Hi, I'd like you to design a three-axis CNC gantry router for stone. The customers are small workshops that cut signs, memorials and inlays and now do it by hand. I expect 20 a year. The cutter has to reach any point of a 2.7 by 1.9 m area, with at least 250 mm of travel in height. The table holds 300 kg of stone, and blocks 120 mm thick must pass under everything that moves. Allow for 300 N at the cutter in any level direction, and under that it should give no more than 0.2 mm. Between cuts it should travel at 20 m/min. They use diamond cutters with 6 mm shanks, which want at least 15,000 rpm.

Most of these shops have a bay of 4.5 by 3 m and a forklift that lifts 1.5 t. The air is full of stone dust. There is no floor drain, so the machine can use only a little coolant and has to carry its own, 4 litres or so. People walk all round it, so I want a stop button at every corner. It runs from our existing control console, which stands beside it and holds the drivers and the inverter. The console gives 380 V three-phase, 24 V and air at up to 6 bar, and its leads end in two heavy-duty plugs of size 24B.

We'd build it ourselves. We're a small steel fabrication and machining shop. Our steel comes in inch sections, and our board router takes nothing over 1.2 m either way.

# The design

**What moves, and what that costs in floor**

1. **The gantry moves and the table stands still.** A moving table needs twice its travel, 2 × 2.7 = 5.4 m, and the bay is 4.5 m. A fixed table also means that 300 kg of stone need not be accelerated. Travel is 3,000 × 2,170 × 300 mm.

2. **Racks drive the two long axes.** A 40 mm ball screw of 20 mm lead would turn at 1,000 rpm for 20 m/min. Over a 3 m span it whirls at about 15.4 × 5,100 × 0.009 / 3² = 79 rad/s, or 750 rpm. Module 2 racks have no such limit. The short upright axis keeps a 20 × 5 ball screw.

3. **The gantry is driven on both sides.** With the carriage at one end, one side carries nearly all the work. Half the gantry and the whole head are about 186 kg by estimate, so 2 m/s² and the cut need 372 + 300 = 672 N there. Each side has a 2.4 N m servo, a 10:1 gearbox and a 20-tooth pinion of 20 mm radius: 0.97 × 10 × 2.4 / 0.020 = 1,164 N. One motor turn moves it 12.57 mm, so 24 m/min takes 1,910 rpm of the motor's 3,000.

**Keeping stone dust off the long axis**

4. **The X rails lie on the outer faces of the bed.** Rails on top would catch chips. Here the deck's edge, 1,070 mm from the centre, reaches past the rail's outer face at 1,067.6 mm. The rack hangs below with its teeth down, so dust falls out.

5. **The X motors point inward, under the bed.** Outside, they would stand in the way of people and trolleys. The middle legs therefore move in to 690 mm from the centre, which leaves about 86 mm between leg and motor.

6. **Each pinion sits on a pivoting plate.** A spring presses it toward the rack and a stop screw sets the backlash, so the spring's force stays off the teeth. The spring gives 63.4 N/mm × 10 mm = 634 N at 162 mm, or 103 N m. At the peak of 1,746 N the teeth push back with 1,746 × (100 tan 20° + 17) mm = 93 N m, and the X drive's weight adds about 6. The margin is thin.

**A stiff bridge with the tool hung in front**

7. **The beam is a 203.2 × 152.4 mm steel tube with a 7.94 mm wall.** Under 300 N at mid-span it bends 300 × 2,274³ / (48 × 205,000 × 2.02 × 10⁷) = 0.018 mm. A 4.76 mm wall would be 4.6 times softer where the rails press on it.

8. **The uprights have forward toes.** The tool hangs 190 mm in front of the beam. The toes let each side box stand further forward, so the tool is 212 mm ahead of the box's centre. Under straight posts it would be 266 mm.

9. **All three axes use size 25 rails.** The moving mass, about 300 kg, weighs 3 kN; each block is rated at 26.5 kN.

**The head**

10. **The spindle is air-cooled, 3.5 kW at 18,000 rpm.** Water cooling would add a tank and hoses. A 6 mm cutter at 300 N needs 300 × 0.003 = 0.9 N m, and the spindle gives 1.85. Two aluminium ribs behind its plate lead its moment to the blocks.

11. **The Z servo is the same size as the others, with a brake.** It gives 0.9 × 2π × 2.4 / 0.005 = 2,714 N. The slide's weight and the cut need about 490 N. That is generous, but keeps one motor size. The brake is there because a ball screw can run back under the slide's weight.

12. **Coolant is a mist.** A 4.5 litre can on the housing feeds a venturi mixer and a jointed nozzle.

**A table that carries stone**

13. **The bed is a welded grid with cross members at most 475 mm apart.** With 300 kg spread evenly over three of them, each sags at most 5 × 1,000 × 1,924³ / (384 × 205,000 × 1.36 × 10⁶) = 0.33 mm, taken as free at its ends.

14. **The deck is two layers of 18 mm MDF in boards of 1,070 × 950 mm,** which fit our board router. The top layer is spoil board. Its screw heads lie 6 mm deep, and with the tool as set the cutter's normal travel ends 5 mm below the surface, which leaves only 1 mm. The deck screws are therefore nylon: an overrun or a cutter set further out reaches their heads, and steel ones could break it. Nylon clamps less firmly.

**Straight seats on welded frames**

15. **Rail and rack pads are welded on raw and milled last.** Pads milled first would be bent by their own welds. The frames are pressed straight within 2 mm and stress-relieved, then each seat and its shoulder are milled in line on a portal mill. A furnace and a mill that take the 3.8 m bed have still to be found, in our shop or outside. The pads carry 3.35 to 3.5 mm of stock for this.

16. **Each of the 43 tubes that the welds close has a 5 mm vent,** or the furnace would put its air under pressure.

17. **One dowel places the gantry, at the left foot.** The right foot floats 1.5 mm each way until tightened, so it takes up the real distance between the rails. The Z rail risers, top plate and shelf each have a dowel hole and a slot, because two round holes would demand too exact a spacing.

**Ends of travel, cables and stops**

18. **Polyurethane buffers wait 10 mm past each end of X,** 3 mm past on Y and Z. Inductive sensors trip 1 mm past each end, and the two on X also square the gantry.

19. **Two cable chains carry the leads,** one under the left side of the bed and one behind the beam. They end at two 24B inlets, one for power and one for signals and air. The pins are on the machine's side, so live contacts stay shrouded.

**Making, at 20 a year**

- Bed, beam and uprights: S235 tube and plate, sawn or laser-cut, then welded. Castings would need patterns for very few pieces.
- Carriage plate, spindle plate and nut bracket: aluminium 6061-T6, milled, to keep the head light.
- Bearing cartridge, cap, spacer and posts: free-cutting steel, turned.
- Housing and trays: DC01 sheet, laser-cut and bent.
- Deck: MDF, routed and sealed.
- Bought: rails, racks, gearboxes, servos, ball screw, bearings, spindle, chains, sensors, buffers and feet.

**Assembly and service**

1. Finish and level the bed; fit its buffers, rails, racks and blocks.
2. Build each X drive, hang it in its side box and screw the box to its blocks.
3. Lower the gantry on its dowel, run it to both ends, square it and tighten it from below.
4. Fit the Y rails, blocks and rack, then the carriage.
5. Fit the Z rails, screw, motor and belt, then the slide.
6. Settle the screw's lower support with the slide down; tighten it with the slide up.
7. Fit cables and covers. Screw down the deck and skim it where the cutter reaches.

With the slide down, a key reaches all six spindle screws under the beam. The Z motor hangs to the left, so the Y servo lifts out past it.

**Check against the brief**

- Area 2.7 × 1.9 m, height 250 mm: met, 3.0 × 2.17 m and 300 mm.
- Blocks of 120 mm: to be tested. The carriage clears 265 mm, but the coiled air hose behind the beam hangs about 140 mm above the deck at mid-travel, and may sag lower as the carriage moves. It needs a wire to carry it, which isn't in the model yet.
- 300 kg on the table: met. All of it at the middle of one cross member gives 40 MPa, and about 120 at the edge of its vent; S235 yields at 235.
- 0.2 mm at 300 N: to be tested. The machine itself is estimated at 0.15 mm along the bed. The cutter has a round carbide body without flutes, which would bend more, and stands 25 mm out of its collet, for another 300 × 25³ / (3 × 600,000 × 63.6) = 0.04 mm. That makes 0.19 in all, so close to 0.2 that it must be measured at the tip under 300 N. The sum across the bed has still to be worked out. If either way misses, the cutter must stand out less: 20 mm saves 0.02 and just reaches the deck. A 6 mm steel cutter standing 32 mm out would bend 300 × 32³ / (3 × 205,000 × 63.6) = 0.25 mm by itself, and miss. The spindle hangs low enough for the short cutter to reach 5 mm into the spoil board, but the deepest slot is 7 mm shallower than with the long one.
- 20 m/min: met, 24 along the bed and the beam; the upright axis does 8.
- 6 mm shanks, 15,000 rpm: met, 18,000.
- Bay: met by the machine alone, 3.98 × 2.55 m with stop buttons and hoses, which leaves the fence 0.26 m at each end and 0.22 m at each side. The walkway and the console need room beyond it; the buyer must say whether the shops have that.
- 1.5 t: probably missed in one piece. The machine is estimated at 1,150 to 1,270 kg; to be weighed before the first lift. A truck's rating usually holds 0.5 m from the fork heels, and this load's centre lies about 1.2 m out, where a 1.5 t truck lifts only some 0.85 t. So the gantry and the deck boards must be lifted apart from the bed, and each lift checked on the truck's load chart.
- Coolant: met in size, a 4.5 litre can that holds about 4.2 as drawn. How long a filling lasts has to be measured.
- Console: met in size, 24B, but missed in its inserts. The contacts in its plugs have to be taken from its wiring diagram and matched to the machine's, which are assumed. Its drivers and inverter have to be checked against the servos, their encoders and the spindle.
- Stop buttons: missed. There is one at each corner of the machine, but the fence that it needs would shut them in. Their places on the fence's outer corners and their longer leads have to be worked out with it.
- Stone dust: to be tested. The Y and Z rails have wipers but no bellows, the spindle's fan draws in dusty air, and the sealed MDF will swell if it stays wet. Bellows and a fan filter have to be designed before release.

Other weak spots: the pinion springs' margin needs a test at peak thrust; squeezing them 2 mm more with the tension screws would raise 103 N m to 123. The machine has no enclosure, so the gantry can crush people who walk round it and the cutter can throw pieces at them. Before release it needs a fence of solid panels, with gates that let nothing start while open and stay locked until everything has stopped, and with the stop buttons on its outer corners; this fills the 4.5 × 3 m bay and slows loading. Safety for the people round it is missed until the panels, the gates with their locks and wiring, and the way in for the stone have been worked out; the model has no fence or gates yet.

design.py (build123d, millimetres) builds the pieces and their assembly, and ends with product, the parts list, where each made piece names the folder of its shop programs. Its other words: bodies: what moves as one, the first standing still; joins: how the copies of a body hold; joints: a tree, each at 0 in the pose drawn; stops: copies that meet at the end of a range; loops: pins that close a linkage; couples: gears, screws, belts and cables; springs: their two ends; cables: drawn only; order: each copy with the way it comes from, and how far; show: about six seconds of the product at work; carries: the load of its use; yearly: how many are made in a year; spec: the ratings, loads, sizes and flows of such a product; drives: what moves each axis; tools: tool points with their payload; unit: two parts of one bought reducer or screw. Part 1 of 5:

FILE: design.py
"""Three-axis flatbed router with a moving gantry. x runs along the beam (machine Y), y along the bed (machine X), z up."""

import math
from collections import namedtuple

from build123d import *


UP, DOWN, LEFT, RIGHT, FRONT, BACK = (0, 0, 1), (0, 0, -1), (-1, 0, 0), (1, 0, 0), (0, -1, 0), (0, 1, 0)
BOTH = (-1, 1)
STANDING = (Align.CENTER, Align.CENTER, Align.MIN)

# Metric threads, clearance holes, ISO 4762 heads (diameter, key) and ISO 4032 nuts (flats, height)
PITCH = {4: 0.7, 5: 0.8, 6: 1, 8: 1.25, 10: 1.5, 12: 1.75, 16: 2}
CLEARANCE = {4: 4.5, 5: 5.5, 6: 6.6, 8: 9, 12: 13.5}
CAP_HEAD = {4: (7, 3), 5: (8.5, 4), 6: (10, 5), 8: (13, 6), 10: (16, 8), 12: (18, 10)}
NUT = {5: (8, 4.7), 6: (10, 5.2), 10: (16, 8.4), 16: (24, 14.8)}
WASHERS = {6: (6.4, 12, 1.6), 12: (13, 24, 2.5)}  # ISO 7089: bore, diameter, thickness
WASHER_T, TOOTHED_WASHER_T = WASHERS[6][2], 0.5
LEAD_IN = 0.5
SHEET, SHEET_R = 1.9, 2.5  # covers and trays, and their inner bend radius
STRIP_T, STRIP_R = 4.76, 5  # brackets that a hand may lean on

X_RANGE = (-1540, 1460)
HEAD_X, Y_REACH = -36, 1085  # the carriage's centre, and how far it goes each side of the bed's centre
Y_RANGE = (-Y_REACH - HEAD_X, Y_REACH - HEAD_X)
Z_RANGE = (-8, 292)
LIMIT_TRIP, OVERTRAVEL, X_OVERTRAVEL = 1, 3, 10  # past each end of its range an axis trips a sensor, and then meets its buffers

# Polyurethane stop buffers. A runaway at full speed and peak thrust squeezes them 12 mm on X (one a side), and under 9 on Y (one) and Z (two)
Buffer = namedtuple("Buffer", "d height stud stud_l")
BUFFER, X_BUFFER, Y_BUFFER, BUFFER_PLATE = Buffer(20, 20, 6, 10), Buffer(30, 40, 8, 20), Buffer(25, 20, 6, 10), 1.5

# Size 25 profile rails and narrow blocks
RAIL_W, RAIL_H, RAIL_WAIST, RAIL_PITCH, RAIL_SINK = 23, 22, 16.6, 60, 9
BLOCK_W, BLOCK_H, BLOCK_L, BLOCK_STEEL, BLOCK_GAP, BLOCK_HOLES, BLOCK_THREAD = 48, 40, 84, 58, 5.5, 35, 8
X_RAIL_L, Y_RAIL_L, Z_RAIL_L = 3600, 2500, 570
# Bed and gantry are welded with their raw pads, pressed straight within 2 mm and stress-relieved. Then a portal mill cuts each seat and its datum shoulder in line,
# out of more than 3 mm of stock. Each pad is in lengths that lie end to end
PAD_W, PAD_BAR, PAD_T, PAD_SHOULDER = 28.575, 11.112, 7.6, 4
X_PADS, Y_PADS, X_PAD_L, Y_PAD_L, PAD_GAP, PAD_RELIEF = 4, 3, 15 * RAIL_PITCH, 14 * RAIL_PITCH, 2, (2.9, 0.5)
Seat = namedtuple("Seat", "shoulder side level")  # on a pad: y of the shoulder, the side of it that the seat lies on, and the seat's height

# Module 2 racks and pinions, 20 degrees
MODULE, PRESSURE_ANGLE, PINION_TEETH, RACK_TEETH, BACKLASH = 2, 20, 20, 180, 0.08
TOOTH_PITCH = math.pi * MODULE
PINION_R = MODULE * PINION_TEETH / 2
RACK_L, RACK_W, RACK_BACK, RACK_SCREW_LINE, RACK_SCREWS = RACK_TEETH * TOOTH_PITCH, 20, 18, 10, 9

# Bed
DECK_Z, DECK_W, BOARD_T = 730, 2140, 18
BED_L, BED_BACK = 3800, 2000
BED_FRONT, BED_MID = BED_BACK - BED_L, BED_BACK - BED_L / 2
FRAME_TOP, FRAME_HALF = DECK_Z - 2 * BOARD_T, 1038
TUBE, DEEP_TUBE, LEG, WALL, TUBE_R = 76.2, 152.4, 101.6, 4.76, 9.5
TAPPED_WALL, THIN_WALL, TUBE_CAP_T = 6.35, 3.175, 3.04  # a wall that alone holds M6 is a diameter thick
VENT_D = 5  # in the underside of each tube that the welds close
FRAME_BOTTOM, CROSS_L = FRAME_TOP - DEEP_TUBE, 2 * (FRAME_HALF - TUBE)
BAYS, STRINGER_X = 8, (-500, 0, 500)  # welded grid under the deck
BAY = BED_L / BAYS
CROSS_Y = [BED_FRONT + TUBE / 2, *[BED_FRONT + k * BAY for k in range(1, BAYS)], BED_BACK - TUBE / 2]
LEG_L, LEG_PLATE_T, MIDDLE_LEG_X = 460, 19.05, 690  # the middle legs stand inboard of the X motors
CORNER_LEG_X, CORNER_LEG_Y = FRAME_HALF - LEG / 2, (BED_FRONT + LEG / 2, BED_BACK - LEG / 2)
LEGS = [*[(s * CORNER_LEG_X, y) for y in CORNER_LEG_Y for s in BOTH], *[(s * MIDDLE_LEG_X, BED_MID) for s in BOTH]]
LEG_PLATE_Z = FRAME_BOTTOM - LEG_L - LEG_PLATE_T
BOARD_W, BOARD_L, BOARD_SCREW_X, BOARD_EDGE, BOARD_SINK = DECK_W / 2, 2 * BAY, 400, TUBE / 4, 12
WORK_W, WORK_L, WORK_AT, WORK_GROOVES = 360, 2030, (-785, 940), (-60, 110)  # a routed board on the deck
WORK_NAIL_EDGE, WORK_NAIL_PITCH = 20, 620  # it is nailed to the spoil boards, clear of the cuts
X_RAIL_Z, X_PINION_Z = 618, 492
X_RACK_Z = X_PINION_Z + PINION_R  # pitch line
RACK_PAD_W, RACK_PAD_RISE = 50.8, 3  # the pad hangs below the side member, so that the motor passes under it
STOP_H, STOP_D, STOP_L, STOP_Z, STOP_BUFFER_X = 31.75, 50.8, 106, 669, 88
FLAG_BAR, FLAG_L, X_SENSOR_Z = 19.05, 30, 581  # home and limit flags
SENSOR_L, SENSOR_THREAD, SENSOR_GAP = 60, 50, 2  # M12 x 1 inductive sensor
M12_THREAD, M12_NUT, M12_STRAIGHT, M12_ELBOW = 8, (14.5, 12), 42, (25, 19)  # M12 A-coded connectors; the angled one's lead leaves at (x, z)

# Rack drive, the same on X and Y: x along the rack, y toward it, z along the shaft from the gearbox's face
SERVO_W, SERVO_L, BRAKE_SERVO_L, SERVO_FLANGE, SERVO_PILOT, SERVO_CIRCLE = 80, 107, 141, 8, 70, 90  # 80 mm servo flange
SERVO_SHAFT, SERVO_SHAFT_L, SERVO_SOCKET, PLUG_L = 19, 35, 18, 36
GEAR_RATIO, GEARBOX_L, GEARBOX_PILOT, GEARBOX_CIRCLE, GEARBOX_SHAFT, GEARBOX_SHAFT_L = 10, 92, 50, 70, 16, 40  # an X servo sees about 5 times its own inertia
RING_GEAR_D = 62
SUN_D = RING_GEAR_D / (GEAR_RATIO - 1)
SUN_HUB, SUN_SCREW_Z, SUN_ANGLE = 36, -70, -90
PINION_HUB, PINION_SEAT, PINION_SCREW_Z, KEY_ANGLE = 32, 6, 14.5, -126
RACK_OFFSET = GEARBOX_SHAFT_L - RACK_W  # from the gearbox's face to the rack
KEYS = {12: (4, 1.5), 16: (5, 2), 19: (6, 2.5)}  # DIN 6885: width, and height over the shaft
PIVOT_T, PIVOT_HUB, PIVOT_EAR, PIVOT_SWING = 9.9, 46, 16, 1.5
PIVOT, GUIDES = (-100, 3), [(62, 0), (0, -60)]
SHOULDER_D, SHOULDER_L, SHOULDER_THREAD, SLOT_W = 10, 10, 13, 10.4  # ISO 7379 10 x 10
SHOULDER_FIT = SHOULDER_D - 0.04
SPRING_X, SPRING_TOP, SPRING_D, SPRING_WIRE, SPRING_L, SPRING_FREE, SPRING_COILS = 62, -20, 24, 4, 42, 52, 5
TAIL_W, TAIL_ROOT, TONGUE = 30, (42, -44), 10
PIVOT_LOW, MESH_STOP_L = GUIDES[1][1] - PIVOT_EAR, 20  # a screw in the plate's edge bears on the lower guide: it sets the backlash, and takes the spring's force off the teeth
SEAT_T, SEAT_SPIGOT, SEAT_SOCKET = 6, (15.5, 8), (10.5, 3)
SEAT_Y = SPRING_TOP - SPRING_L - SEAT_T
SPRING_BLOCK_Y, SPRING_BLOCK_T, SPRING_BLOCK_W, TENSION_SCREW_L = -78, 19.05, 38.1, 45  # the seat backs off until the spring is slack
X_SPRING_BLOCK_TIP, Y_SPRING_BLOCK_ENDS, Y_SPRING_BLOCK_SCREWS = -8, (-45, 13), (-38, -22)
DRIVE_REACH = RACK_OFFSET + BLOCK_H  # from the gearbox's face to the drive plate
POST_D, POST_L = 24, DRIVE_REACH - PIVOT_T
PIVOT_BLOCK_W, PIVOT_BLOCK_T, PIVOT_BLOCK_SCREWS = 50.8, 25.4, (-16, 16)
# On X a dowelled block carries the pivot (96 N m at peak thrust; it lifts at 270), and another the lower guide (58 N m from the mesh stop, across it; it lifts at 135)
PIVOT_BLOCK_AT, POST_AT = (PIVOT, GUIDES[1]), GUIDES[0]
NIP_W, NIP_ENDS, NIP_POCKET, NIP_DEPTH, NIP_FLOOR, NIP_SCREW_X = 84, (-33, 14), 54, 31, 17, 34  # a pinion's guard ends 4 short of the rack's teeth
NIP_SCREWS = [(s * NIP_SCREW_X, sum(NIP_ENDS) / 2) for s in BOTH]

# Side boxes
GANTRY_Y, BOX_L, BOX_TOP, BOX_KNEE = 22.5, 305, 738, 470
BOX_X = FRAME_HALF + PAD_T + BLOCK_H
DRIVE_PLATE_T, DRIVE_PLATE_TIP, X_BLOCK_Y = 18.6, (105, 385), 105
BOX_TOP_T, WEB_W, WEB_T, WEB_Y = 25, 76.2, 12.7, 140
BOX_CEILING, BOX_W = BOX_TOP - BOX_TOP_T, DRIVE_PLATE_T + WEB_W
COVER_T, COVER_KNEE, COVER_TIP, COVER_SCREW_Z = 6.35, 460, (32, 360), (500, 695)
COVER_SLOT_AT, COVER_SLOT_R, COVER_SLOT_ARC, COVER_SLOT_W = (-12, 570), 56, 100, 7

# Uprights and beam
UPRIGHT_X, UPRIGHT_W, UPRIGHT_FRONT, UPRIGHT_BACK = 1137, 78, 8, 145
UPRIGHT_SIDE_T, UPRIGHT_SKIN, UPRIGHT_R = 6.35, 3.42, 4
TOE_Y, TOE_Z, INSTEP, ANKLE_Z = -127, 772, (-28, 808), 853
FOOT_PLATE_T, FOOT_PLATE_RIM, FOOT_SCREW_Y = 15.5, 3, (-105, -45, 45, 105)  # screwed from below
# One dowel places the left foot, and the beam is squared about it. The right foot has none: it floats 1.5 each way in wide holes and takes up the rails' span
FOOT_SCREW_HOLE, LONG_DOWEL_SEAT = 15, 14
BEAM_L, BEAM_D, BEAM_H, BEAM_Z, Y_RAIL_SPAN = 2520, 152.4, 203.2, 1107, 148
BEAM_WALL = 7.94  # keeps the section square against the cutter's moment
BEAM_TOP, BEAM_BOTTOM, SOLE_Z = BEAM_Z + BEAM_H / 2, BEAM_Z - BEAM_H / 2, BOX_TOP + FOOT_PLATE_T
UPRIGHT_H, UPRIGHT_INSIDE = BEAM_BOTTOM - SOLE_Z, UPRIGHT_W - 2 * UPRIGHT_SIDE_T
UPRIGHT_PROFILE = [(y, z - SOLE_Z) for y, z in ((UPRIGHT_FRONT, BEAM_BOTTOM), (UPRIGHT_FRONT, ANKLE_Z), INSTEP, (TOE_Y, TOE_Z), (TOE_Y, SOLE_Z))]
Y_PAD_W, Y_PAD_BAR, Y_PAD_T, Y_PAD_Y = 19.05, 6.35, 3, 20.5
Y_PINION_X, Y_PINION_Y = 50, 53  # on the carriage
Y_RACK_X, Y_RACK_Y, Y_RACK_Z = HEAD_X + Y_PINION_X + 7 * TOOTH_PITCH, Y_PINION_Y - PINION_R, BEAM_TOP + Y_PAD_T
TAB_X, TAB_Y, TAB_L, TAB_D, TAB_H, TAB_POST, TAB_STEP, TAB_R = 1264, 54, 62, 30, 55, 19, 20, 6
TAB_PAD_W, TAB_PAD_T = 31.75, 3.175  # thickens the beam's wall under the tab's screws
TAB_Z = BEAM_TOP + TAB_PAD_T

# Carriage
HEAD_W, HEAD_Z, CARRIAGE_T, CARRIAGE_TOP, CARRIAGE_NECK = 270, 995, 15, 1600, 110
CARRIAGE_BACK = -PAD_T - BLOCK_H
CARRIAGE_FRONT = CARRIAGE_BACK - CARRIAGE_T
CHEEK_T, CHEEK_D, CHEEK_L, CHEEK_SCREW_Z = 12.7, 57.15, 583, (85, 235, 395, 555)
CHEEK_X = (HEAD_W - CHEEK_T) / 2
TOP_PLATE_Z, TOP_PLATE_T, TOP_PLATE_W, TOP_PLATE_D, TOP_PLATE_SCREW_X, TOP_PLATE_DOWEL_X = 1567, 15, 244, 60, (-98, -45, 45, 98), (-60, 60)
SHOULDER_Z = TOP_PLATE_Z + TOP_PLATE_T
Z_RAIL_X, Z_RAIL_Z, RISER_T = 75, 1281, 12
RISER_W, RISER_BAR, RISER_LIP, RISER_DOWELS = 23.812, 15.875, 1.5, (-240, 240)  # the lip is the rail's datum
DOWEL_SLOT_W, DOWEL_SLOT_TRAVEL = 6.03, 2  # each riser, the top plate and the shelf has a hole for one dowel, and a slot in line with it for the other
Y_BLOCK_X = Z_RAIL_X + RISER_LIP / 2  # each block's screws lie open on both sides of a Z rail
SHELF_T, SHELF_HOLE, SHELF_SCREW_X, SHELF_DOWEL_X = 15, 88, (-104, -40, 40, 104), (-18, 18)
SHELF_Z, SHELF_BACK = Y_RACK_Z + GEARBOX_SHAFT_L + 0.4, Y_PINION_Y - SPRING_BLOCK_Y
SHELF_MID = SHELF_Z + SHELF_T / 2
Y_SENSOR_AT, Y_LIMIT_AT, Y_BUFFER_Y, DOWEL_SEAT = (Y_REACH + LIMIT_TRIP - TAB_X + TAB_L, 45), (-70, 102), 56, 10

# Z drive: 20 x 5 ball screw, 7002 and 6002 bearings, HTD 5M belt; behind covers
SCREW_D, SCREW_LEAD, SCREW_THREAD_L, SCREW_OFFSET, SCREW_TOP = 20, 5, 510, 29, 1570
SCREW_Y, SCREW_BOTTOM = CARRIAGE_FRONT - SCREW_OFFSET, SCREW_TOP - SCREW_THREAD_L
JOURNAL, JOURNAL_L, LOCK_THREAD_L, DRIVE_END, DRIVE_END_L, LOWER_JOURNAL_L, CIRCLIP_GROOVE = 15, 40, 14, 12, 25, 13, (14.3, 1.1)
BALL_NUT_D, BALL_NUT_L, BALL_NUT_FLANGE, BALL_NUT_FLANGE_T, BALL_NUT_FLATS, BALL_NUT_CIRCLE = 36, 41, 58, 10, 44, 47
BEARING_D, BEARING_W, BEARING_INNER = 32, 9, 20.4
CARTRIDGE_D, CARTRIDGE_FLANGE, CARTRIDGE_LIP, CARTRIDGE_CIRCLE, BEARING_CAP_T, SPACER_L = 40, 56, 27, 48, 8, 10
CARTRIDGE_SPIGOT, SPACER_BORE = CARTRIDGE_D - 0.03, JOURNAL + 0.03
BEARINGS_TOP, CARTRIDGE_SEAT = SCREW_TOP + 2 * BEARING_W, 2 * BEARING_W - 0.3  # the outer rings stand proud, so that the cap clamps them
CARTRIDGE_L = SCREW_TOP + CARTRIDGE_SEAT - TOP_PLATE_Z
SUPPORT_W, SUPPORT_D, SUPPORT_T = 70, 49.5, 20
BELT_PITCH, BELT_W, BELT_TEETH, PULLEY_TEETH, PULLEY_L, PULLEY_HUB, PULLEY_FLANGE = 5, 15, 100, 30, 28, (35, 8), (51, 1.5)
PULLEY_R, BELT_SPAN, PULLEY_Z = PULLEY_TEETH * BELT_PITCH / math.tau - 0.57, (BELT_TEETH - PULLEY_TEETH) * BELT_PITCH / 2, SCREW_TOP + JOURNAL_L
BELT_SKEW = 12  # the Z servo hangs to the left, so that the Y servo lifts out past it
Z_MOTOR_X, Z_MOTOR_Y = -BELT_SPAN * math.sin(math.radians(BELT_SKEW)), SCREW_Y + BELT_SPAN * math.cos(math.radians(BELT_SKEW))
MOTOR_PLATE_T, MOTOR_PLATE_HALF, MOTOR_PLATE_WAIST, MOTOR_PLATE_SCREW_X, BELT_TAKE_UP = 6.35, 46, -70, (-45, -15, 15, 45), 3
DOG_W, DOG_H, DOG_L, DOG_X, DOG_TOP, DOG_BUFFER = 19.05, 50.8, 40, 110.5, 1252, 27  # a pair of stop blocks on each side of the screw
DOG_SCREW_Z, DOG_DOWEL_Z, DOG_LAND, DOG_RELIEF = (7.5, 27.5), 17.5, 17, 5  # the land on the slide's left block trips both Z sensors
Z_SENSOR_Z = (DOG_TOP + Z_RANGE[1] + LIMIT_TRIP, DOG_TOP - DOG_LAND + Z_RANGE[0] - LIMIT_TRIP)

# Slide and spindle
SLIDE_W, SLIDE_T, SLIDE_Z, SLIDE_TOP, SLIDE_KNEE, SLIDE_TIP_W = 236, 18, 853, 1249, 1030, 180
SLIDE_BACK = CARRIAGE_FRONT - RISER_T - BLOCK_H
SLIDE_FRONT = SLIDE_BACK - SLIDE_T
Z_SENSOR_Y = SLIDE_BACK + DOG_L + SENSOR_GAP
Z_BLOCK_Z = (1070, 1204)  # a key reaches the lower blocks' screws under the spindle's power socket
BRACKET_W, BRACKET_D, BRACKET_H, BRACKET_TOP, BRACKET_SCREW_X, BRACKET_SCREW_Z = 62, 2 * (SCREW_Y - SLIDE_BACK), 57, 1242, 20, (1198, 1221.5)
RIB_T, RIB_D, RIB_L, RIB_X, RIB_Z, RIB_SCREWS, RIB_PITCH = 12.7, 44, 340, 43.5, 1070, 6, 60  # two ribs behind the plate lead the spindle's moment to the blocks
SPINDLE_W, SPINDLE_D, SPINDLE_AXIS, SPINDLE_Z, SPINDLE_L, SPINDLE_CAP_L, SPINDLE_EDGE = 102, 128, 57, 850, 221, 72, 11
SPINDLE_Y, SPINDLE_SEAM = SLIDE_FRONT - SPINDLE_AXIS, (11, 12)
SPINDLE_SCREWS = [(s * 30, z) for s in BOTH for z in (20, 75, 130)]  # with the slide down a key reaches all six under the beam, to tram or change the spindle
NOSE_D, NOSE_L, SHAFT_D, COLLET_NUT_D, COLLET_NUT_Z, COLLET_NUT_L = 72, 40, 32, 42, 758, 22  # ER25; the cutter stands 25 out
CUTTER_D, CUTTER_L, CUTTER_Z = 6, 60, 733
VALVE_AT, VALVE_SIZE, VALVE_COIL, VALVE_SCREWS = (22, 1180), (54, 26, 32), (46, 36, 40), [(-20, -9), (20, -9)]
MIXER_AT, MIXER_SIZE, MIXER_SCREWS = (84, 1003), (32, 26, 40), [(-8, -12), (8, -12)]
NOZZLE_PATH = [(16, -13, 0), (52, -17, -13), (88, -32, -57), (112, -47, -120), (106, -57, -168), (60, -66, -204), (3, -70, -231), (-54, -66, -247)]
NOZZLE_D, NOZZLE_BEADS, PASSAGE = 16, 28, 4
VALVE_SOCKET = ((VALVE_SIZE[0] + VALVE_COIL[0]) / 2, -VALVE_COIL[1] / 2, -VALVE_COIL[2] / 2)
ARM_LEG, ARM_LOW, ARM_W, ARM_TIP, ARM_SCREW_Z, ARM_CONDUIT_Y = (-134, -121), 1184, 20, -196, (1192, 1241), -190  # holds both conduits on the slide's right edge
ARM_Z = SLIDE_TOP - ARM_W / 2

# Housing and can
HOUSING_Z, HOUSING_TOP, HOUSING_BACK, HOUSING_KNEE, HOUSING_RIDGE = 1243, 1649, 256, 1508, 145
HOUSING_FRONT, BROW_Z = CARRIAGE_FRONT - SHEET - 0.5, SHOULDER_Z + 1
HOUSING_PROFILE = [(y, z - HOUSING_Z) for y, z in ((HOUSING_BACK, HOUSING_Z), (HOUSING_BACK, HOUSING_KNEE), (HOUSING_RIDGE, HOUSING_TOP), (HOUSING_FRONT, HOUSING_TOP), (HOUSING_FRONT, BROW_Z))]
HOUSING_SCREW_Z, HOUSING_SCREW_Y = (1255, 1445), 103
GUARD_R, GUARD_H, BELT_WAY_H = 33, 59, 56
GUARD_LEG = HOUSING_FRONT - SCREW_Y
OUTLET_X, OUTLET_Z, CONDUIT_D = (72, 106), 1603, 16
GLAND_D, GLAND_L, GLAND_THREAD, GLAND_NUT = 20, 24, 7, (22, 3)  # M20 x 1.5
CONDUIT_TIE_AT, CONDUIT_LANES = (153, -168, 1495), (-11, 5, 16)
# Notches (x, width, height) in the brow: the belt's, and one under each conduit gland, so that the housing lifts off once their nuts are slack
BROW_NOTCHES = [(0, 2 * GUARD_R, BELT_WAY_H), *[(x, GLAND_D + 0.2, OUTLET_Z - BROW_Z) for x in OUTLET_X]]
SENSOR_BOX_AT, SENSOR_BOX_SIZE, SENSOR_BOX_PORTS, SENSOR_BOX_PITCH, SENSOR_BOX_SCREWS = (-45, 1360), (30, 160, 20), 6, 22, 146  # on the carriage plate's back
UNION_AT, UNION_D, UNION_ENDS, UNION_NUT = (90, 1290), 14, (-14, 18), (17, 4)  # the air hose's M14 x 1 union in the back wall
CAN_W, CAN_D, CAN_R, CAN_Y, CAN_SHOULDER, CAN_CROWN, CAN_WALL = 128, 172, 22, 29, 178, 212, 1.5
CAN_NECK_D, CAN_NECK_Y, CAN_H, CAN_CAP_H, CAN_BEAD = 36, -52, 244, 22, 32
STRAP_W, BAND_H, BAND_TOP, BAND_T, BAND_R, CAN_PLAY = 30, 31, 1726, 3.04, 3.5, 2
STRAP_X, STRAP_PROFILE = CAN_W / 2 + CAN_PLAY, [(0, BAND_TOP - HOUSING_TOP), (0, 0), (22, 0)]
BAND_X, BAND_Y = STRAP_X + 2 * BAND_T, CAN_D / 2 + CAN_PLAY + BAND_T
BAND_PROFILE = [(BAND_X, 0), (BAND_X, BAND_Y), (-BAND_X, BAND_Y), (-BAND_X, 0)]

CHAIN_PITCH, CHAIN_R, CHAIN_W, CHAIN_H, CHAIN_WALL, CHAIN_BAR, CHAIN_PIN = 60, 75, 74, 32, 3, 4, 10
CHAIN_END_L, CHAIN_END_SCREWS = 40, [(30, -18), (30, 18)]
THICK, THIN, CABLE_CLAMP_T = -2.5, 7.5, 4.5  # the two layers of cables, from the chain's middle toward the inside of its bend
LANES = {  # side, layer and diameter
    "left servo": (24, THICK, 9), "right servo": (13, THICK, 9), "spindle": (0, THICK, 12), "Y servo": (-13, THICK, 9), "Z servo": (-24, THICK, 9),
    "left sensor": (26, THIN, 4), "air": (19, THIN, 6), "right sensor": (12, THIN, 4), "sensor box": (-6, THIN, 6),
    "gantry earth": (-15, THIN, 4), "carriage earth": (-22, THIN, 4),
}
BED_LANES = {"bed earth": (52, THICK, 4), "rear stop": (62, THICK, 6), "front stop": (72, THICK, 6)}  # these stay beside the chain
SIGNAL_LANES = {"air": (2, 0), "sensor box": (4, 10), "right sensor": (4, 0), "left sensor": (4, -10), "rear stop": (5, 6), "front stop": (5, -6)}  # module and height on the signal inlet
CHAIN_RISE, CHAIN_INSIDE = 2 * CHAIN_R + CHAIN_H, CHAIN_W - 4 * CHAIN_WALL - 0.4
X_CHAIN_X, X_CHAIN_FIXED, X_CHAIN_MOVING, X_LINKS, CHAIN_ARM_T = -1028, 234, 300, 30, 4.76
Y_CHAIN_Y, Y_CHAIN_FIXED, Y_CHAIN_MOVING, Y_LINKS, Y_TRAY_Z = 198, -35, 30, 23, 1050
X_CHAIN_TOP, Y_CHAIN_TOP = BOX_KNEE - CHAIN_ARM_T, Y_TRAY_Z + SHEET + CHAIN_RISE
TIE_TOP = X_CHAIN_TOP - CHAIN_RISE - SHEET
TIE_X, TIE_Z = FRAME_HALF - TUBE / 2, TIE_TOP - TUBE / 2
TRAY_W, TRAY_H, TRAY_BACK_H = 2 * (Y_CHAIN_Y - BEAM_D), 35, 62
X_TRAY_ENDS, X_TRAY_SCREW_Y, X_TRAY_SCREW_X = (-400, 1890), (-350, 100, 1870), 18
Y_TRAY_ENDS, Y_TRAY_SCREW_X, Y_TRAY_SCREW_Z = (-1150, 1250), range(-1110, 1250, 290), 50
X_TRAY_PROFILE = [(-TRAY_W / 2, TRAY_H), (-TRAY_W / 2, 0), (TRAY_W / 2, 0), (TRAY_W / 2, TRAY_H)]
Y_TRAY_PROFILE = [(-TRAY_W / 2, TRAY_BACK_H), *X_TRAY_PROFILE[1:]]
TOW_W, TOW_SCREW_Y = 44, 112  # the bracket that tows the Y chain
TOW_X, TOW_RISE = Y_CHAIN_MOVING - CHAIN_END_SCREWS[0][0], SHELF_Z + SHELF_T - Y_CHAIN_TOP
TOW_PROFILE = [(102, TOW_RISE), (152, TOW_RISE), (152, 0), (230, 0)]
CLIP_Z, CLIP_W, CLIP_SCREW_Y = 828, 16, (54, 70)
CLIP_PROFILE = [(0, 44), (0, 100), (-42, 100), (-42, 140)]
UPRIGHT_OUTSIDE = UPRIGHT_X + UPRIGHT_W / 2
RISER_X, HEAD_RISER_X = UPRIGHT_OUTSIDE + 9, HEAD_X - 70  # where the cables climb behind the left upright, and into the housing
TIE_BAR_W, TIE_BAR_END, TIE_TAB_END, TIE_BAR_Z = 22, 240, 208, (800, 930)  # bars behind the left upright, tabs behind the right one
BUNDLE_Y, BUNDLE_W, BUNDLE_H, TIE_STRAP = 203.5, 48, 19.5, (4.8, 1.3)
PAIR, PAIR_D, PAIR_Y, PAIR_Z, PAIR_TIE_X = {"right servo": -2, "right sensor": 4.5}, 13, 185, 1020, range(-1080, 1081, 360)  # the two leads to the right box
STOP_LEAD_D, STOP_LEAD_TIE_X, STOP_LEAD_TIE_Y = BED_LANES["front stop"][2], (-450, 0, 450), (-1450, -1100, -750, 550, 1100, 1650)
SOCKET_X, SOCKET_Y, SOCKET_BOX_W, SOCKET_BOX_L, SOCKET_PLATE_T = X_CHAIN_X + 20, -675, 304.8, 200, 4.76
SOCKET_SPAN = SOCKET_BOX_W / 2  # from the power inlet to the signal inlet
SOCKET_CUT, SOCKET_SCREWS, SOCKET_FLANGE, SOCKET_H = (113, 35), (130, 32), (140, 43), 29  # heavy-duty housing, size 24B
ENTRY_SIZE = (147, 58, 17)  # split frame for the same cut-out
BED_EARTH_AT, GANTRY_EARTH_AT, CARRIAGE_EARTH_AT = (X_CHAIN_X + BED_LANES["bed earth"][0], -310), (-1225, 1100), (-105, 100)

# Cable tie with a screw eye
EYE_W = 3.6  # strap width
EYE_T = 1.2  # strap thickness
EYE_HEAD_L = 6.4  # head length, along the strap
EYE_HEAD_W = 8.8  # width over all, across the head or its screw eye
EYE_HEAD_H = 4.6  # head height, outward from the bundle
EYE_HOLE = 4.4  # screw hole in the eye
EYE_EYE_T = 1.8  # thickness of the eye

# Ring terminal
EARTH_HOLE = 4.3  # hole in the palm
EARTH_B = 8  # palm width
EARTH_T = 1.6  # palm thickness
EARTH_L = 18  # length overall
EARTH_TUBE = 4.2  # tube diameter
EARTH_INNER = 2.6  # tube bore
EARTH_BARREL = 7  # tube length for the crimp

# Nail
NAIL_D = 2  # wire diameter
NAIL_L = 30  # length with its head
NAIL_HEAD = 4.8  # head diameter
NAIL_RIM = 0.6  # height of the head's straight rim
NAIL_NECK = 0.3  # height of the cone under the rim
NAIL_TOP = 0.9  # head's top above the wood
NAIL_POINT = 3.2  # length of the point
NAIL_GRID = 3  # grooves each way across the head, so that the hammer grips

# Levelling foot
FOOT_M = 16  # thread diameter, M
FOOT_PITCH = 2  # thread pitch
FOOT_STUD = 80  # length of thread above the hexagon
FOOT_D = 80  # base diameter
FOOT_H = 35  # height from the floor to the hexagon's top
FOOT_RIM = 5.2  # height of the base's rim
FOOT_AF = 24  # hexagon for the spanner, across flats
FOOT_HEX = 9  # height of the hexagon
FOOT_BALL = 21  # ball diameter
FOOT_PAD = 0  # thickness of the rubber pad under the base, 0 for none

# Rubber-lined P-clip round a conduit
PCLIP_W = 12  # width of the steel band
PCLIP_T = 0.8  # thickness of the band
PCLIP_LINER = 1.5  # thickness of the rubber under the band
PCLIP_HOLE = 5.3  # screw hole
PCLIP_HX = 15.5  # from the conduit's axis to the screw
PCLIP_END = 21.5  # from the conduit's axis to the legs' end
PCLIP_RISE = CONDUIT_D / 2 + PCLIP_LINER + PCLIP_T

# Emergency stops, one at each corner of the bed
ESTOP_A = 68  # box, square
ESTOP_H = 53  # box height, without the button
ESTOP_BASE_H = 27  # height of the grey base
ESTOP_WALL = 2.5  # wall thickness
ESTOP_FIX_X = 40  # fixing holes apart, across
ESTOP_FIX_Y = 54  # fixing holes apart, top to bottom
ESTOP_FIX = 4.5  # fixing hole
ESTOP_ENTRY = 20.4  # cable entry hole, top and bottom
ESTOP_COLLAR = 29.5  # collar diameter
ESTOP_COLLAR_H = 11  # collar height
ESTOP_HEAD = 40  # mushroom head diameter
ESTOP_HEAD_H = 19  # head height
ESTOP_RISE = 39  # head's top above the lid
ESTOP_TRAVEL = 5  # travel to the latch
ESTOP_GUARD = 0  # guard ring height, 0 for none
STOP_BOX_AT, STOP_BOX_SCREWS = (820, 620), [(s * ESTOP_FIX_X / 2, s * ESTOP_FIX_Y / 2) for s in BOTH]


# ---------------------------------------------------------------- holes and sections

Holes = namedtuple("Holes", "at along d depth thread pitch sink cone reamed", defaults=(0, 0, None, 0, False))
DowelSlot = namedtuple("DowelSlot", "at along depth")


def clear(at, along, screw, depth, sink=0, cone=0):
    """Clearance holes right through, with a counterbore `sink` deep or a countersink `cone` across."""
    return Holes(at, along, CLEARANCE[screw], depth, sink=(CAP_HEAD[screw][0] + 1, sink) if sink else None, cone=cone)


def tapped(at, along, screw, depth, pitch=None):
    """Holes tapped right through."""
    return Holes(at, along, screw, depth, depth, pitch or PITCH[screw])


def blind(at, along, screw, thread):
    """Blind tapped holes, drilled three pitches deeper than their thread."""
    return Holes(at, along, screw, thread + 3 * PITCH[screw], thread, PITCH[screw])


def reamed(at, along, d, depth):
    """H7 holes with a lead-in."""
    return Holes(at, along, d, depth, cone=d + 2 * LEAD_IN, reamed=True)


def dowel_seats(at, along, d, depth):
    """Blind holes, reamed 0.02 under the m6 dowels that are pressed into them."""
    return reamed(at, along, d, depth)._replace(d=d - 0.02)


def vent(h, wall):
    """The hole in the underside of a tube this high that lets its air out during welding and stress relief."""
    return Holes([(0, 0, -h / 2)], UP, VENT_D, wall)


def drill(*groups):
    """Cuts groups of holes in the part that is being built."""
    for holes in groups:
        with Locations(*[Plane(point, z_dir=-Vector(holes.along)) for point in holes.at]):
            if holes.sink:
                CounterBoreHole(holes.d / 2, holes.sink[0] / 2, holes.sink[1], holes.depth)
            else:
                Cylinder(holes.d / 2, holes.thread or holes.depth, rotation=(180, 0, 0), align=STANDING, mode=Mode.SUBTRACT)
            if holes.cone:
                Cone(holes.cone / 2, 0, holes.cone / 2, rotation=(180, 0, 0), align=STANDING, mode=Mode.SUBTRACT)
            if 0 < holes.thread < holes.depth:
                Cylinder((holes.d - holes.pitch) / 2, holes.depth, rotation=(180, 0, 0), align=STANDING, mode=Mode.SUBTRACT)


def seat(d, top, depth):
    """An H7 bore on the z axis with a lead-in at its top."""
    drill(reamed([(0, 0, top)], DOWN, d, depth))


def dowel_slot(slot):
    """A slot along x with a lead-in: its flanks hold a dowel sideways, and leave it free toward its fellow."""
    with BuildSketch(Plane(slot.at, RIGHT, slot.along)) as outline:
        SlotCenterToCenter(DOWEL_SLOT_TRAVEL, DOWEL_SLOT_W)
    extrude(outline.sketch, slot.depth, slot.along, mode=Mode.SUBTRACT)
    chamfer(edges(Select.LAST).group_by(Axis(slot.at, slot.along))[0], LEAD_IN)


def block(x, y, z, mode=Mode.ADD):
    """A box between pairs of coordinates."""
    with Locations((min(x), min(y), min(z))):
        Box(abs(x[1] - x[0]), abs(y[1] - y[0]), abs(z[1] - z[0]), align=Align.MIN, mode=mode)


def disc(d, low, high, mode=Mode.ADD):
    """A cylinder on the z axis."""
    with Locations((0, 0, low)):
        Cylinder(d / 2, high - low, align=STANDING, mode=mode)


def hexagon(flats, low, high, mode=Mode.ADD):
    with BuildSketch(Plane.XY.offset(low)) as section:
        RegularPolygon(flats / 2, 6, major_radius=False)
    extrude(section.sketch, high - low, mode=mode)


def turned(*outline, mode=Mode.ADD):
    """A body of revolution about z from (diameter, z) corners."""
    with BuildSketch(Plane.XZ) as section:
        Polygon(*[(d / 2, z) for d, z in outline], align=None)
    revolve(section.sketch, Axis.Z, mode=mode)


def across(width):
    return -width / 2, width / 2


def ring(d, angles=(45, 135, 225, 315)):
    return [(d / 2 * math.cos(math.radians(a)), d / 2 * math.sin(math.radians(a))) for a in angles]


def row(count, pitch):
    return [(k - (count - 1) / 2) * pitch for k in range(count)]


def rail_row(length):
    return row(math.ceil(length / RAIL_PITCH), RAIL_PITCH)


def rack_row(racks):
    return row(racks * RACK_SCREWS, RACK_L / RACK_SCREWS)


def block_grid(centres):
    return [(a + i * BLOCK_HOLES / 2, b + j * BLOCK_HOLES / 2) for a, b in centres for i in BOTH for j in BOTH]


def eye_offsets(bundle):
    """From a tied bundle's axis to the wall, and along the wall to the tie's screw."""
    return (bundle + EYE_T + EYE_HEAD_L) / 2, bundle / 2 + EYE_HEAD_H + EYE_HOLE


def bends(profile):
    """Each corner of a bent strip's profile with its turn in degrees, positive to the left."""
    ways = [math.degrees(math.atan2(b[1] - a[1], b[0] - a[0])) for a, b in zip(profile, profile[1:])]
    return [(corner, (after - before + 180) % 360 - 180) for corner, before, after in zip(profile[1:], ways, ways[1:])]


def bent_section(plane, profile, t, r):
    """The section of a strip that lies to the left of the profile, with inner bend radius r."""
    points = [Vector(p) for p in profile]
    normals = [Vector(UP).cross(b - a).normalized() for a, b in zip(points, points[1:])]
    others = [p + (m + n) * (t / (1 + m.dot(n))) for p, m, n in zip(points, [normals[0], *normals], [*normals, normals[-1]])]
    with BuildSketch(plane) as section:
        Polygon(*points, *others[::-1], align=None)
        for (corner, turn), other in zip(bends(profile), others[1:]):
            fillet(section.vertices().sort_by_distance(corner)[0], r + t * (turn > 0))
            fillet(section.vertices().sort_by_distance(other)[0], r + t * (turn < 0))
    return section.sketch


def tube(plane, w, h, length, *holes, wall=WALL):
    """A length of rectangular tube, centred on the origin."""
    with BuildPart() as part:
        with BuildSketch(plane):
            RectangleRounded(w, h, TUBE_R)
            RectangleRounded(w - 2 * wall, h - 2 * wall, TUBE_R - wall, mode=Mode.SUBTRACT)
        extrude(amount=length / 2, both=True)
        drill(*holes)
    return part.part


def bar(x, y, z, *holes):
    """A length of flat bar or a plain plate, with its holes."""
    with BuildPart() as part:
        block(x, y, z)
        drill(*holes)
    return part.part


def pad(pitch, sides, stock, seat, holes):
    """A length of flat bar with a seat cut into it; what is left beside the seat is the shoulder that a rail or rack is pushed against."""
    ends, (width, depth) = across(round(pitch) - PAD_GAP), PAD_RELIEF
    with BuildPart() as part:
        block(ends, sides, (0, stock))
        block(ends, (seat.shoulder, sides[seat.side > 0]), (seat.level, stock), Mode.SUBTRACT)
        block(ends, (seat.shoulder, seat.shoulder + seat.side * width), (seat.level - depth, stock), Mode.SUBTRACT)  # relief for the edge of the rail or rack
        drill(holes)
    return part.part


# ---------------------------------------------------------------- bed

RAIL_PAD_SIDES = (-RAIL_W / 2 - PAD_SHOULDER, PAD_W - RAIL_W / 2 - PAD_SHOULDER)
RAIL_SEAT, X_RACK_SEAT = Seat(-RAIL_W / 2, 1, PAD_T), Seat(RACK_BACK, -1, PAD_T)
SIDE_MEMBER_HOLES = tapped([(TUBE / 2, y, X_RAIL_Z - FRAME_TOP + DEEP_TUBE / 2) for y in rail_row(X_RAIL_L)], LEFT, 6, WALL)
DECK_SCREWS = [(s * BOARD_W / 2 + i * BOARD_SCREW_X, j * BOARD_EDGE) for s in BOTH for i in BOTH for j in BOTH]
CROSS_MEMBER_HOLES = tapped([(x, y, TUBE / 2) for x, y in DECK_SCREWS], DOWN, 6, TAPPED_WALL)
DEEP_MEMBER_HOLES = [
    tapped([(x, y, DEEP_TUBE / 2) for x, y in DECK_SCREWS], DOWN, 6, TAPPED_WALL),
    tapped([(s * STOP_BOX_AT[0] - x, -TUBE / 2, STOP_BOX_AT[1] + z - FRAME_TOP + DEEP_TUBE / 2) for s in BOTH for z, x in STOP_BOX_SCREWS], BACK, 4, TAPPED_WALL),
    tapped([(x, -TUBE / 2, STOP_BOX_AT[1] + eye_offsets(STOP_LEAD_D)[1] - FRAME_TOP + DEEP_TUBE / 2) for x in STOP_LEAD_TIE_X], BACK, 4, TAPPED_WALL),
]
X_TRAY_SCREWS = [(X_TRAY_SCREW_X, y) for y in X_TRAY_SCREW_Y]
X_ANCHOR_SCREWS = [(side, X_CHAIN_FIXED - along) for along, side in CHAIN_END_SCREWS]  # the inner one goes into the tie
LONG_TIE_HOLES = [
    tapped([(X_CHAIN_X + TIE_X + x, y - BED_MID, TUBE / 2) for x, y in (*X_TRAY_SCREWS, X_ANCHOR_SCREWS[1])], DOWN, 5, TAPPED_WALL),
    tapped([(BED_EARTH_AT[0] + TIE_X, BED_EARTH_AT[1] - BED_MID, TUBE / 2)], DOWN, 4, TAPPED_WALL),
    tapped([(TUBE / 2, y - BED_MID, eye_offsets(STOP_LEAD_D)[1]) for y in STOP_LEAD_TIE_Y], LEFT, 4, TAPPED_WALL),
]
SIDE_MEMBER_VENT, DEEP_MEMBER_VENT = vent(DEEP_TUBE, WALL), vent(DEEP_TUBE, TAPPED_WALL)
TAPPED_TUBE_VENT, THIN_TUBE_VENT = vent(TUBE, TAPPED_WALL), vent(TUBE, THIN_WALL)
LEG_PLATE_HOLES = tapped([(0, 0, LEG_PLATE_T)], DOWN, 16, LEG_PLATE_T)
X_RAIL_PAD_HOLES = tapped([(x, 0, PAD_T) for x in rail_row(X_PAD_L)], DOWN, 6, PAD_T)
X_RACK_PAD_HOLES = tapped([(x, RACK_SCREW_LINE, PAD_T) for x in rack_row(1)], DOWN, 6, PAD_T)
X_STOP_HOLES = blind([(STOP_BUFFER_X, 0, STOP_D / 2)], DOWN, X_BUFFER.stud, X_BUFFER.stud_l + 2)
BOARD_SCREWS = [(s * BOARD_SCREW_X, y, BOARD_T) for s in BOTH for y in (BOARD_EDGE - BAY, BOARD_EDGE, BAY - BOARD_EDGE)]
DECK_BOARD_HOLES = clear(BOARD_SCREWS, DOWN, 6, BOARD_T)
SPOIL_BOARD_HOLES = clear(BOARD_SCREWS, DOWN, 6, BOARD_T, sink=BOARD_SINK)
X_TRAY_HOLES = [clear([(x, y, SHEET) for x, y in screws], DOWN, 5, SHEET) for screws in (X_TRAY_SCREWS, X_ANCHOR_SCREWS)]
SOCKET_GRID = [(i * SOCKET_SCREWS[0] / 2, j * SOCKET_SCREWS[1] / 2) for i in BOTH for j in BOTH]
SOCKET_PLATE_HOLES, ENTRY_PLATE_HOLES = [tapped([(middle + x, y, SOCKET_PLATE_T) for middle in across(SOCKET_SPAN)[:count] for x, y in SOCKET_GRID], DOWN, 4, SOCKET_PLATE_T) for count in (2, 1)]


def make_side_member():
    return tube(Plane.XZ, TUBE, DEEP_TUBE, BED_L, SIDE_MEMBER_VENT, SIDE_MEMBER_HOLES)


def make_side_cap():
    with BuildPart() as part:
        with BuildSketch():
            RectangleRounded(TUBE, DEEP_TUBE, TUBE_R)
        extrude(amount=TUBE_CAP_T)
    return part.part


def make_deep_member():
    return tube(Plane.YZ, TUBE, DEEP_TUBE, CROSS_L, DEEP_MEMBER_VENT, *DEEP_MEMBER_HOLES, wall=TAPPED_WALL)


def make_cross_member():
    return tube(Plane.YZ, TUBE, TUBE, CROSS_L, TAPPED_TUBE_VENT, CROSS_MEMBER_HOLES, wall=TAPPED_WALL)


def make_stringer():
    return tube(Plane.XZ, TUBE, TUBE, BAY - TUBE, THIN_TUBE_VENT, wall=THIN_WALL)


def make_end_stringer():
    return tube(Plane.XZ, TUBE, TUBE, BAY - 1.5 * TUBE, THIN_TUBE_VENT, wall=THIN_WALL)


def make_leg():
    return tube(Plane.XY, LEG, LEG, LEG_L)


def make_long_tie():
    return tube(Plane.XZ, TUBE, TUBE, BED_L - 2 * LEG, TAPPED_TUBE_VENT, *LONG_TIE_HOLES, wall=TAPPED_WALL)


def make_end_tie():
    return tube(Plane.YZ, TUBE, TUBE, 2 * CORNER_LEG_X - LEG, THIN_TUBE_VENT, wall=THIN_WALL)


def make_middle_tie():
    return tube(Plane.YZ, TUBE, TUBE, 2 * MIDDLE_LEG_X - LEG, THIN_TUBE_VENT, wall=THIN_WALL)


def make_short_tie():
    return tube(Plane.YZ, TUBE, TUBE, (CROSS_L - LEG) / 2 - MIDDLE_LEG_X, THIN_TUBE_VENT, wall=THIN_WALL)


def make_leg_plate():
    with BuildPart() as part:
        with BuildSketch():
            RectangleRounded(LEG, LEG, TUBE_R)
        extrude(amount=LEG_PLATE_T)
        drill(LEG_PLATE_HOLES)
    return part.part


def make_x_rail_pad():
    return pad(X_PAD_L, RAIL_PAD_SIDES, PAD_BAR, RAIL_SEAT, X_RAIL_PAD_HOLES)


def make_x_rack_pad():
    return pad(RACK_L, (RACK_PAD_RISE, RACK_PAD_RISE + RACK_PAD_W), PAD_BAR, X_RACK_SEAT, X_RACK_PAD_HOLES)


def make_x_stop():
    return bar((0, STOP_L), across(STOP_H), across(STOP_D), X_STOP_HOLES)


def make_home_flag():
    return bar((0, FLAG_BAR), across(FLAG_L), across(FLAG_BAR))


def make_deck_board():
    return bar(across(BOARD_W), across(BOARD_L), (0, BOARD_T), DECK_BOARD_HOLES)


def make_spoil_board():
    # The deck is cut into eight boards that fit the router's table
    return bar(across(BOARD_W), across(BOARD_L), (0, BOARD_T), SPOIL_BOARD_HOLES)


def make_x_tray():
    with BuildPart() as part:
        extrude(bent_section(Plane.XZ.offset(-X_TRAY_ENDS[0]), X_TRAY_PROFILE, SHEET, SHEET_R), X_TRAY_ENDS[1] - X_TRAY_ENDS[0], BACK)
        drill(*X_TRAY_HOLES)
    return part.part


def make_socket_box():
    return tube(Plane.XZ, SOCKET_BOX_W, TUBE, SOCKET_BOX_L, wall=THIN_WALL)


def socket_box_end(cut_outs, holes):
    with BuildPart() as part:
        with BuildSketch():
            RectangleRounded(SOCKET_BOX_W, TUBE, TUBE_R)
            with Locations(*[(x, 0) for x in cut_outs]):
                RectangleRounded(*SOCKET_CUT, 2, mode=Mode.SUBTRACT)
        extrude(amount=SOCKET_PLATE_T)
        drill(holes)
    return part.part


def make_socket_plate():
    return socket_box_end(across(SOCKET_SPAN), SOCKET_PLATE_HOLES)


def make_entry_plate():
    return socket_box_end([-SOCKET_SPAN / 2], ENTRY_PLATE_HOLES)

# ---------------------------------------------------------------- rack drive

PIVOT_PLATE_HOLES = [
    clear([(x, y, PIVOT_T) for x, y in ring(GEARBOX_CIRCLE)], DOWN, 6, PIVOT_T, cone=13.4),
    reamed([(*PIVOT, PIVOT_T)], DOWN, SHOULDER_D, PIVOT_T),
    tapped([(x, y, PIVOT_T) for x, y in NIP_SCREWS], DOWN, 6, PIVOT_T),  # for the Y pinion's guard
]
# Each guide slot lets the plate swing half a degree further into the rack, and PIVOT_SWING out of it
GUIDE_SLOTS = [[Vector(PIVOT) + (Vector(guide) - Vector(PIVOT)).rotate(Axis.Z, a) for a in (-0.5, PIVOT_SWING)] for guide in GUIDES]
POST_HOLES = [blind([(0, 0, 0)], UP, 8, 15), blind([(0, 0, POST_L)], DOWN, 8, 15)]
PIVOT_BLOCK_HOLES = [POST_HOLES[0], blind([(x, 0, POST_L) for x in PIVOT_BLOCK_SCREWS], DOWN, 8, 15), dowel_seats([(0, 0, POST_L)], DOWN, 8, LONG_DOWEL_SEAT)]
MESH_STOP_HOLE = tapped([(GUIDES[1][0], PIVOT_LOW, PIVOT_T / 2)], BACK, 5, 12)
X_SPRING_BLOCK_HOLES = [
    blind([(s * 10, -SPRING_BLOCK_T / 2, DRIVE_REACH) for s in BOTH], DOWN, 8, 15),
    tapped([(0, -SPRING_BLOCK_T, PIVOT_T / 2)], BACK, 10, SPRING_BLOCK_T),
]
Y_SPRING_BLOCK_HOLES = [clear([(x, -SPRING_BLOCK_T, -SHELF_T / 2) for x in Y_SPRING_BLOCK_SCREWS], BACK, 6, SPRING_BLOCK_T), X_SPRING_BLOCK_HOLES[1]]
X_NIP_HOLES = blind([(x, y, NIP_DEPTH + NIP_FLOOR) for x, y in NIP_SCREWS], DOWN, 6, 13)
Y_NIP_HOLES = clear([(x, y, NIP_DEPTH) for x, y in NIP_SCREWS], DOWN, 6, NIP_DEPTH, sink=9)


def make_pivot_plate():
    left, right, low = PIVOT[0] - PIVOT_EAR, SPRING_X + TAIL_W / 2, PIVOT_LOW
    with BuildPart() as part:
        with BuildSketch() as outline:
            Polygon((left, PIVOT[1] - PIVOT_EAR), (-PIVOT_EAR, low), (PIVOT_EAR, low), TAIL_ROOT, (TAIL_ROOT[0], SPRING_TOP), (right, SPRING_TOP), (right, PIVOT_EAR),
                    (PIVOT_HUB / 2, PIVOT_HUB), (-PIVOT_HUB / 2, PIVOT_HUB), (left, PIVOT[1] + PIVOT_EAR), align=None)
            fillet(outline.vertices().filter_by(lambda v: abs(v.Y - SPRING_TOP) > 1), 10)
            fillet(outline.vertices().sort_by_distance((TAIL_ROOT[0], SPRING_TOP))[0], 5)
            with Locations((SPRING_X, SPRING_TOP)):  # the tongue that seats the spring
                RectangleRounded(TONGUE, 2 * TONGUE, 2)
            for a, b in GUIDE_SLOTS:
                SlotCenterPoint((a + b) / 2, b, SLOT_W, mode=Mode.SUBTRACT)
        extrude(amount=PIVOT_T)
        seat(GEARBOX_PILOT, PIVOT_T, PIVOT_T)
        drill(reamed([(0, 0, 0)], UP, GEARBOX_PILOT, PIVOT_T), *PIVOT_PLATE_HOLES, MESH_STOP_HOLE)
    return part.part


def make_drive_post():
    with BuildPart() as part:
        disc(POST_D, 0, POST_L)
        chamfer(part.edges().filter_by(GeomType.CIRCLE), LEAD_IN)
        drill(*POST_HOLES)
    return part.part


def make_pivot_block():
    return bar(across(PIVOT_BLOCK_W), across(PIVOT_BLOCK_T), (0, POST_L), *PIVOT_BLOCK_HOLES)


def make_x_spring_block():
    return bar(across(SPRING_BLOCK_W), (-SPRING_BLOCK_T, 0), (X_SPRING_BLOCK_TIP, DRIVE_REACH), *X_SPRING_BLOCK_HOLES)


def make_y_spring_block():
    return bar(Y_SPRING_BLOCK_ENDS, (-SPRING_BLOCK_T, 0), across(SPRING_BLOCK_W), *Y_SPRING_BLOCK_HOLES)


def nip_pocket(width=NIP_POCKET):
    with BuildSketch() as pocket:
        with Locations((0, NIP_ENDS[1] / 2 + 1)):
            SlotCenterToCenter(NIP_ENDS[1] + 2, width, rotation=90)
    return pocket.sketch


def pinion_guard(floor, holes):
    """Keeps fingers out of a pinion's mesh."""
    with BuildPart() as part:
        block(across(NIP_W), NIP_ENDS, (0, NIP_DEPTH + floor))
        fillet(part.edges().filter_by(Axis.Z).group_by(Axis.Y)[0], 8)
        extrude(nip_pocket(), NIP_DEPTH, UP, mode=Mode.SUBTRACT)
        drill(holes)
    return part.part


def make_x_pinion_guard():
    """Its floor is screwed to the drive plate."""
    return pinion_guard(NIP_FLOOR, X_NIP_HOLES)


def make_y_pinion_guard():
    """It hangs under the pivot plate, and the beam closes it."""
    return pinion_guard(0, Y_NIP_HOLES)


def make_spring_seat():
    with BuildPart() as part:
        disc(SPRING_D, 0, SEAT_T)
        disc(SEAT_SPIGOT[0], SEAT_T, SEAT_T + SEAT_SPIGOT[1])
        chamfer(part.edges().sort_by(Axis.Z)[-1], LEAD_IN)
        disc(SEAT_SOCKET[0], 0, SEAT_SOCKET[1], Mode.SUBTRACT)  # takes the tension screw's tip
    return part.part


def make_mesh_spring():
    with BuildPart() as part:
        disc(SPRING_D, 0, SPRING_L)
        disc(SPRING_D - 2 * SPRING_WIRE, 0, SPRING_L, Mode.SUBTRACT)
    return part.part


# ---------------------------------------------------------------- gantry

# The drive plate has its origin on its inner face, on the pinion's axis
DRIVE_PLATE_HOLES = [
    clear([(DRIVE_PLATE_T, y, z) for y, z in block_grid([(s * X_BLOCK_Y, X_RAIL_Z - X_PINION_Z) for s in BOTH])], LEFT, 6, DRIVE_PLATE_T),
    clear([(DRIVE_PLATE_T, y, z) for y, z in (*[(u + x, v) for u, v in PIVOT_BLOCK_AT for x in PIVOT_BLOCK_SCREWS], POST_AT)], LEFT, 8, DRIVE_PLATE_T),
    clear([(DRIVE_PLATE_T, SPRING_X + x, SPRING_BLOCK_Y + y) for x, y, _ in X_SPRING_BLOCK_HOLES[0].at], LEFT, 8, DRIVE_PLATE_T),
    tapped([(DRIVE_PLATE_T, 0, X_SENSOR_Z - X_PINION_Z)], LEFT, 12, DRIVE_PLATE_T, pitch=1),
    clear([(DRIVE_PLATE_T, y, z) for y, z in NIP_SCREWS], LEFT, 6, DRIVE_PLATE_T),
    reamed([(0, y, z) for y, z in PIVOT_BLOCK_AT], RIGHT, 8, DRIVE_PLATE_T),
]
BOX_TOP_HOLES = [
    Holes([(UPRIGHT_X - BOX_X, y, 0) for y in FOOT_SCREW_Y], UP, FOOT_SCREW_HOLE, BOX_TOP_T),
    dowel_seats([(UPRIGHT_X - BOX_X, 0, BOX_TOP_T)], DOWN, 8, LONG_DOWEL_SEAT),
]
WEB_HOLES = blind([(WEB_W, 0, z - BOX_KNEE) for z in COVER_SCREW_Z], LEFT, 6, 12)
COVER_HOLES = clear([(COVER_T, s * WEB_Y, z - X_PINION_Z) for s in BOTH for z in COVER_SCREW_Z], LEFT, 6, COVER_T)
FOOT_PLATE_HOLES = [
    tapped([(0, GANTRY_Y + y, 0) for y in FOOT_SCREW_Y], UP, 12, FOOT_PLATE_T),
    reamed([(0, GANTRY_Y, 0)], UP, 8, FOOT_PLATE_T),
]
CLIP_SIDE_HOLES = tapped([(0, y, CLIP_Z - SOLE_Z) for y in CLIP_SCREW_Y], RIGHT, 5, UPRIGHT_SIDE_T)
CLIP_HOLES = clear([(-STRIP_T, y, CLIP_W / 2) for y in CLIP_SCREW_Y], RIGHT, 5, STRIP_T)
TIE_BAR_HOLES = Holes([(0, BUNDLE_Y + y, 0) for y in across(BUNDLE_W + TIE_STRAP[1])], RIGHT, 7, UPRIGHT_SIDE_T)
TIE_TAB_HOLES = tapped([(0, PAIR_Y + eye_offsets(PAIR_D)[1], 0)], RIGHT, 4, UPRIGHT_SIDE_T)
Y_RAIL_PAD_HOLES = tapped([(x, 0, PAD_T) for x in rail_row(Y_PAD_L)], DOWN, 6, PAD_T)
Y_RACK_SEAT = Seat(Y_RACK_Y - RACK_BACK - Y_PAD_Y, 1, Y_PAD_T)
Y_RACK_PAD_HOLES = tapped([(x, Y_RACK_Y - RACK_SCREW_LINE - Y_PAD_Y, Y_PAD_T) for x in rack_row(1)], DOWN, 6, Y_PAD_T)
TAB_HOLES = clear([(x, 0, TAB_STEP) for x in (-53, -35)], DOWN, 6, TAB_STEP, sink=9)
TAB_PAD_HOLES = tapped([(x, 0, TAB_PAD_T) for x, _, _ in TAB_HOLES.at], DOWN, 6, TAB_PAD_T)
BEAM_VENT = vent(BEAM_H, BEAM_WALL)
BEAM_HOLES = [
    tapped([(x, -BEAM_D / 2, s * Y_RAIL_SPAN / 2) for s in BOTH for x in rail_row(Y_RAIL_L)], BACK, 6, BEAM_WALL),
    tapped([(Y_RACK_X + x, Y_RACK_Y - RACK_SCREW_LINE - BEAM_D / 2, BEAM_H / 2) for x in rack_row(2)], DOWN, 6, BEAM_WALL),
    tapped([(s * (TAB_X + x), TAB_Y - BEAM_D / 2, BEAM_H / 2) for s in BOTH for x, _, _ in TAB_HOLES.at], DOWN, 6, BEAM_WALL),
    tapped([(x, BEAM_D / 2, Y_TRAY_Z + Y_TRAY_SCREW_Z - BEAM_Z) for x in Y_TRAY_SCREW_X], FRONT, 4, BEAM_WALL),
    tapped([(x, BEAM_D / 2, z - BEAM_Z) for x, z in (GANTRY_EARTH_AT, *[(x, PAIR_Z + eye_offsets(PAIR_D)[1]) for x in PAIR_TIE_X])], FRONT, 4, BEAM_WALL),
]
Y_TRAY_HOLES = [
    clear([(x, SHEET - TRAY_W / 2, Y_TRAY_SCREW_Z) for x in Y_TRAY_SCREW_X], FRONT, 4, SHEET),
    clear([(Y_CHAIN_FIXED - along, side, SHEET) for along, side in CHAIN_END_SCREWS], DOWN, 5, SHEET),
]


def box_outline(top, knee, tip):
    half = [(tip[0], tip[1] - X_PINION_Z), (BOX_L / 2, knee - X_PINION_Z), (BOX_L / 2, top - X_PINION_Z)]
    return [*half, *[(-y, z) for y, z in half[::-1]]]
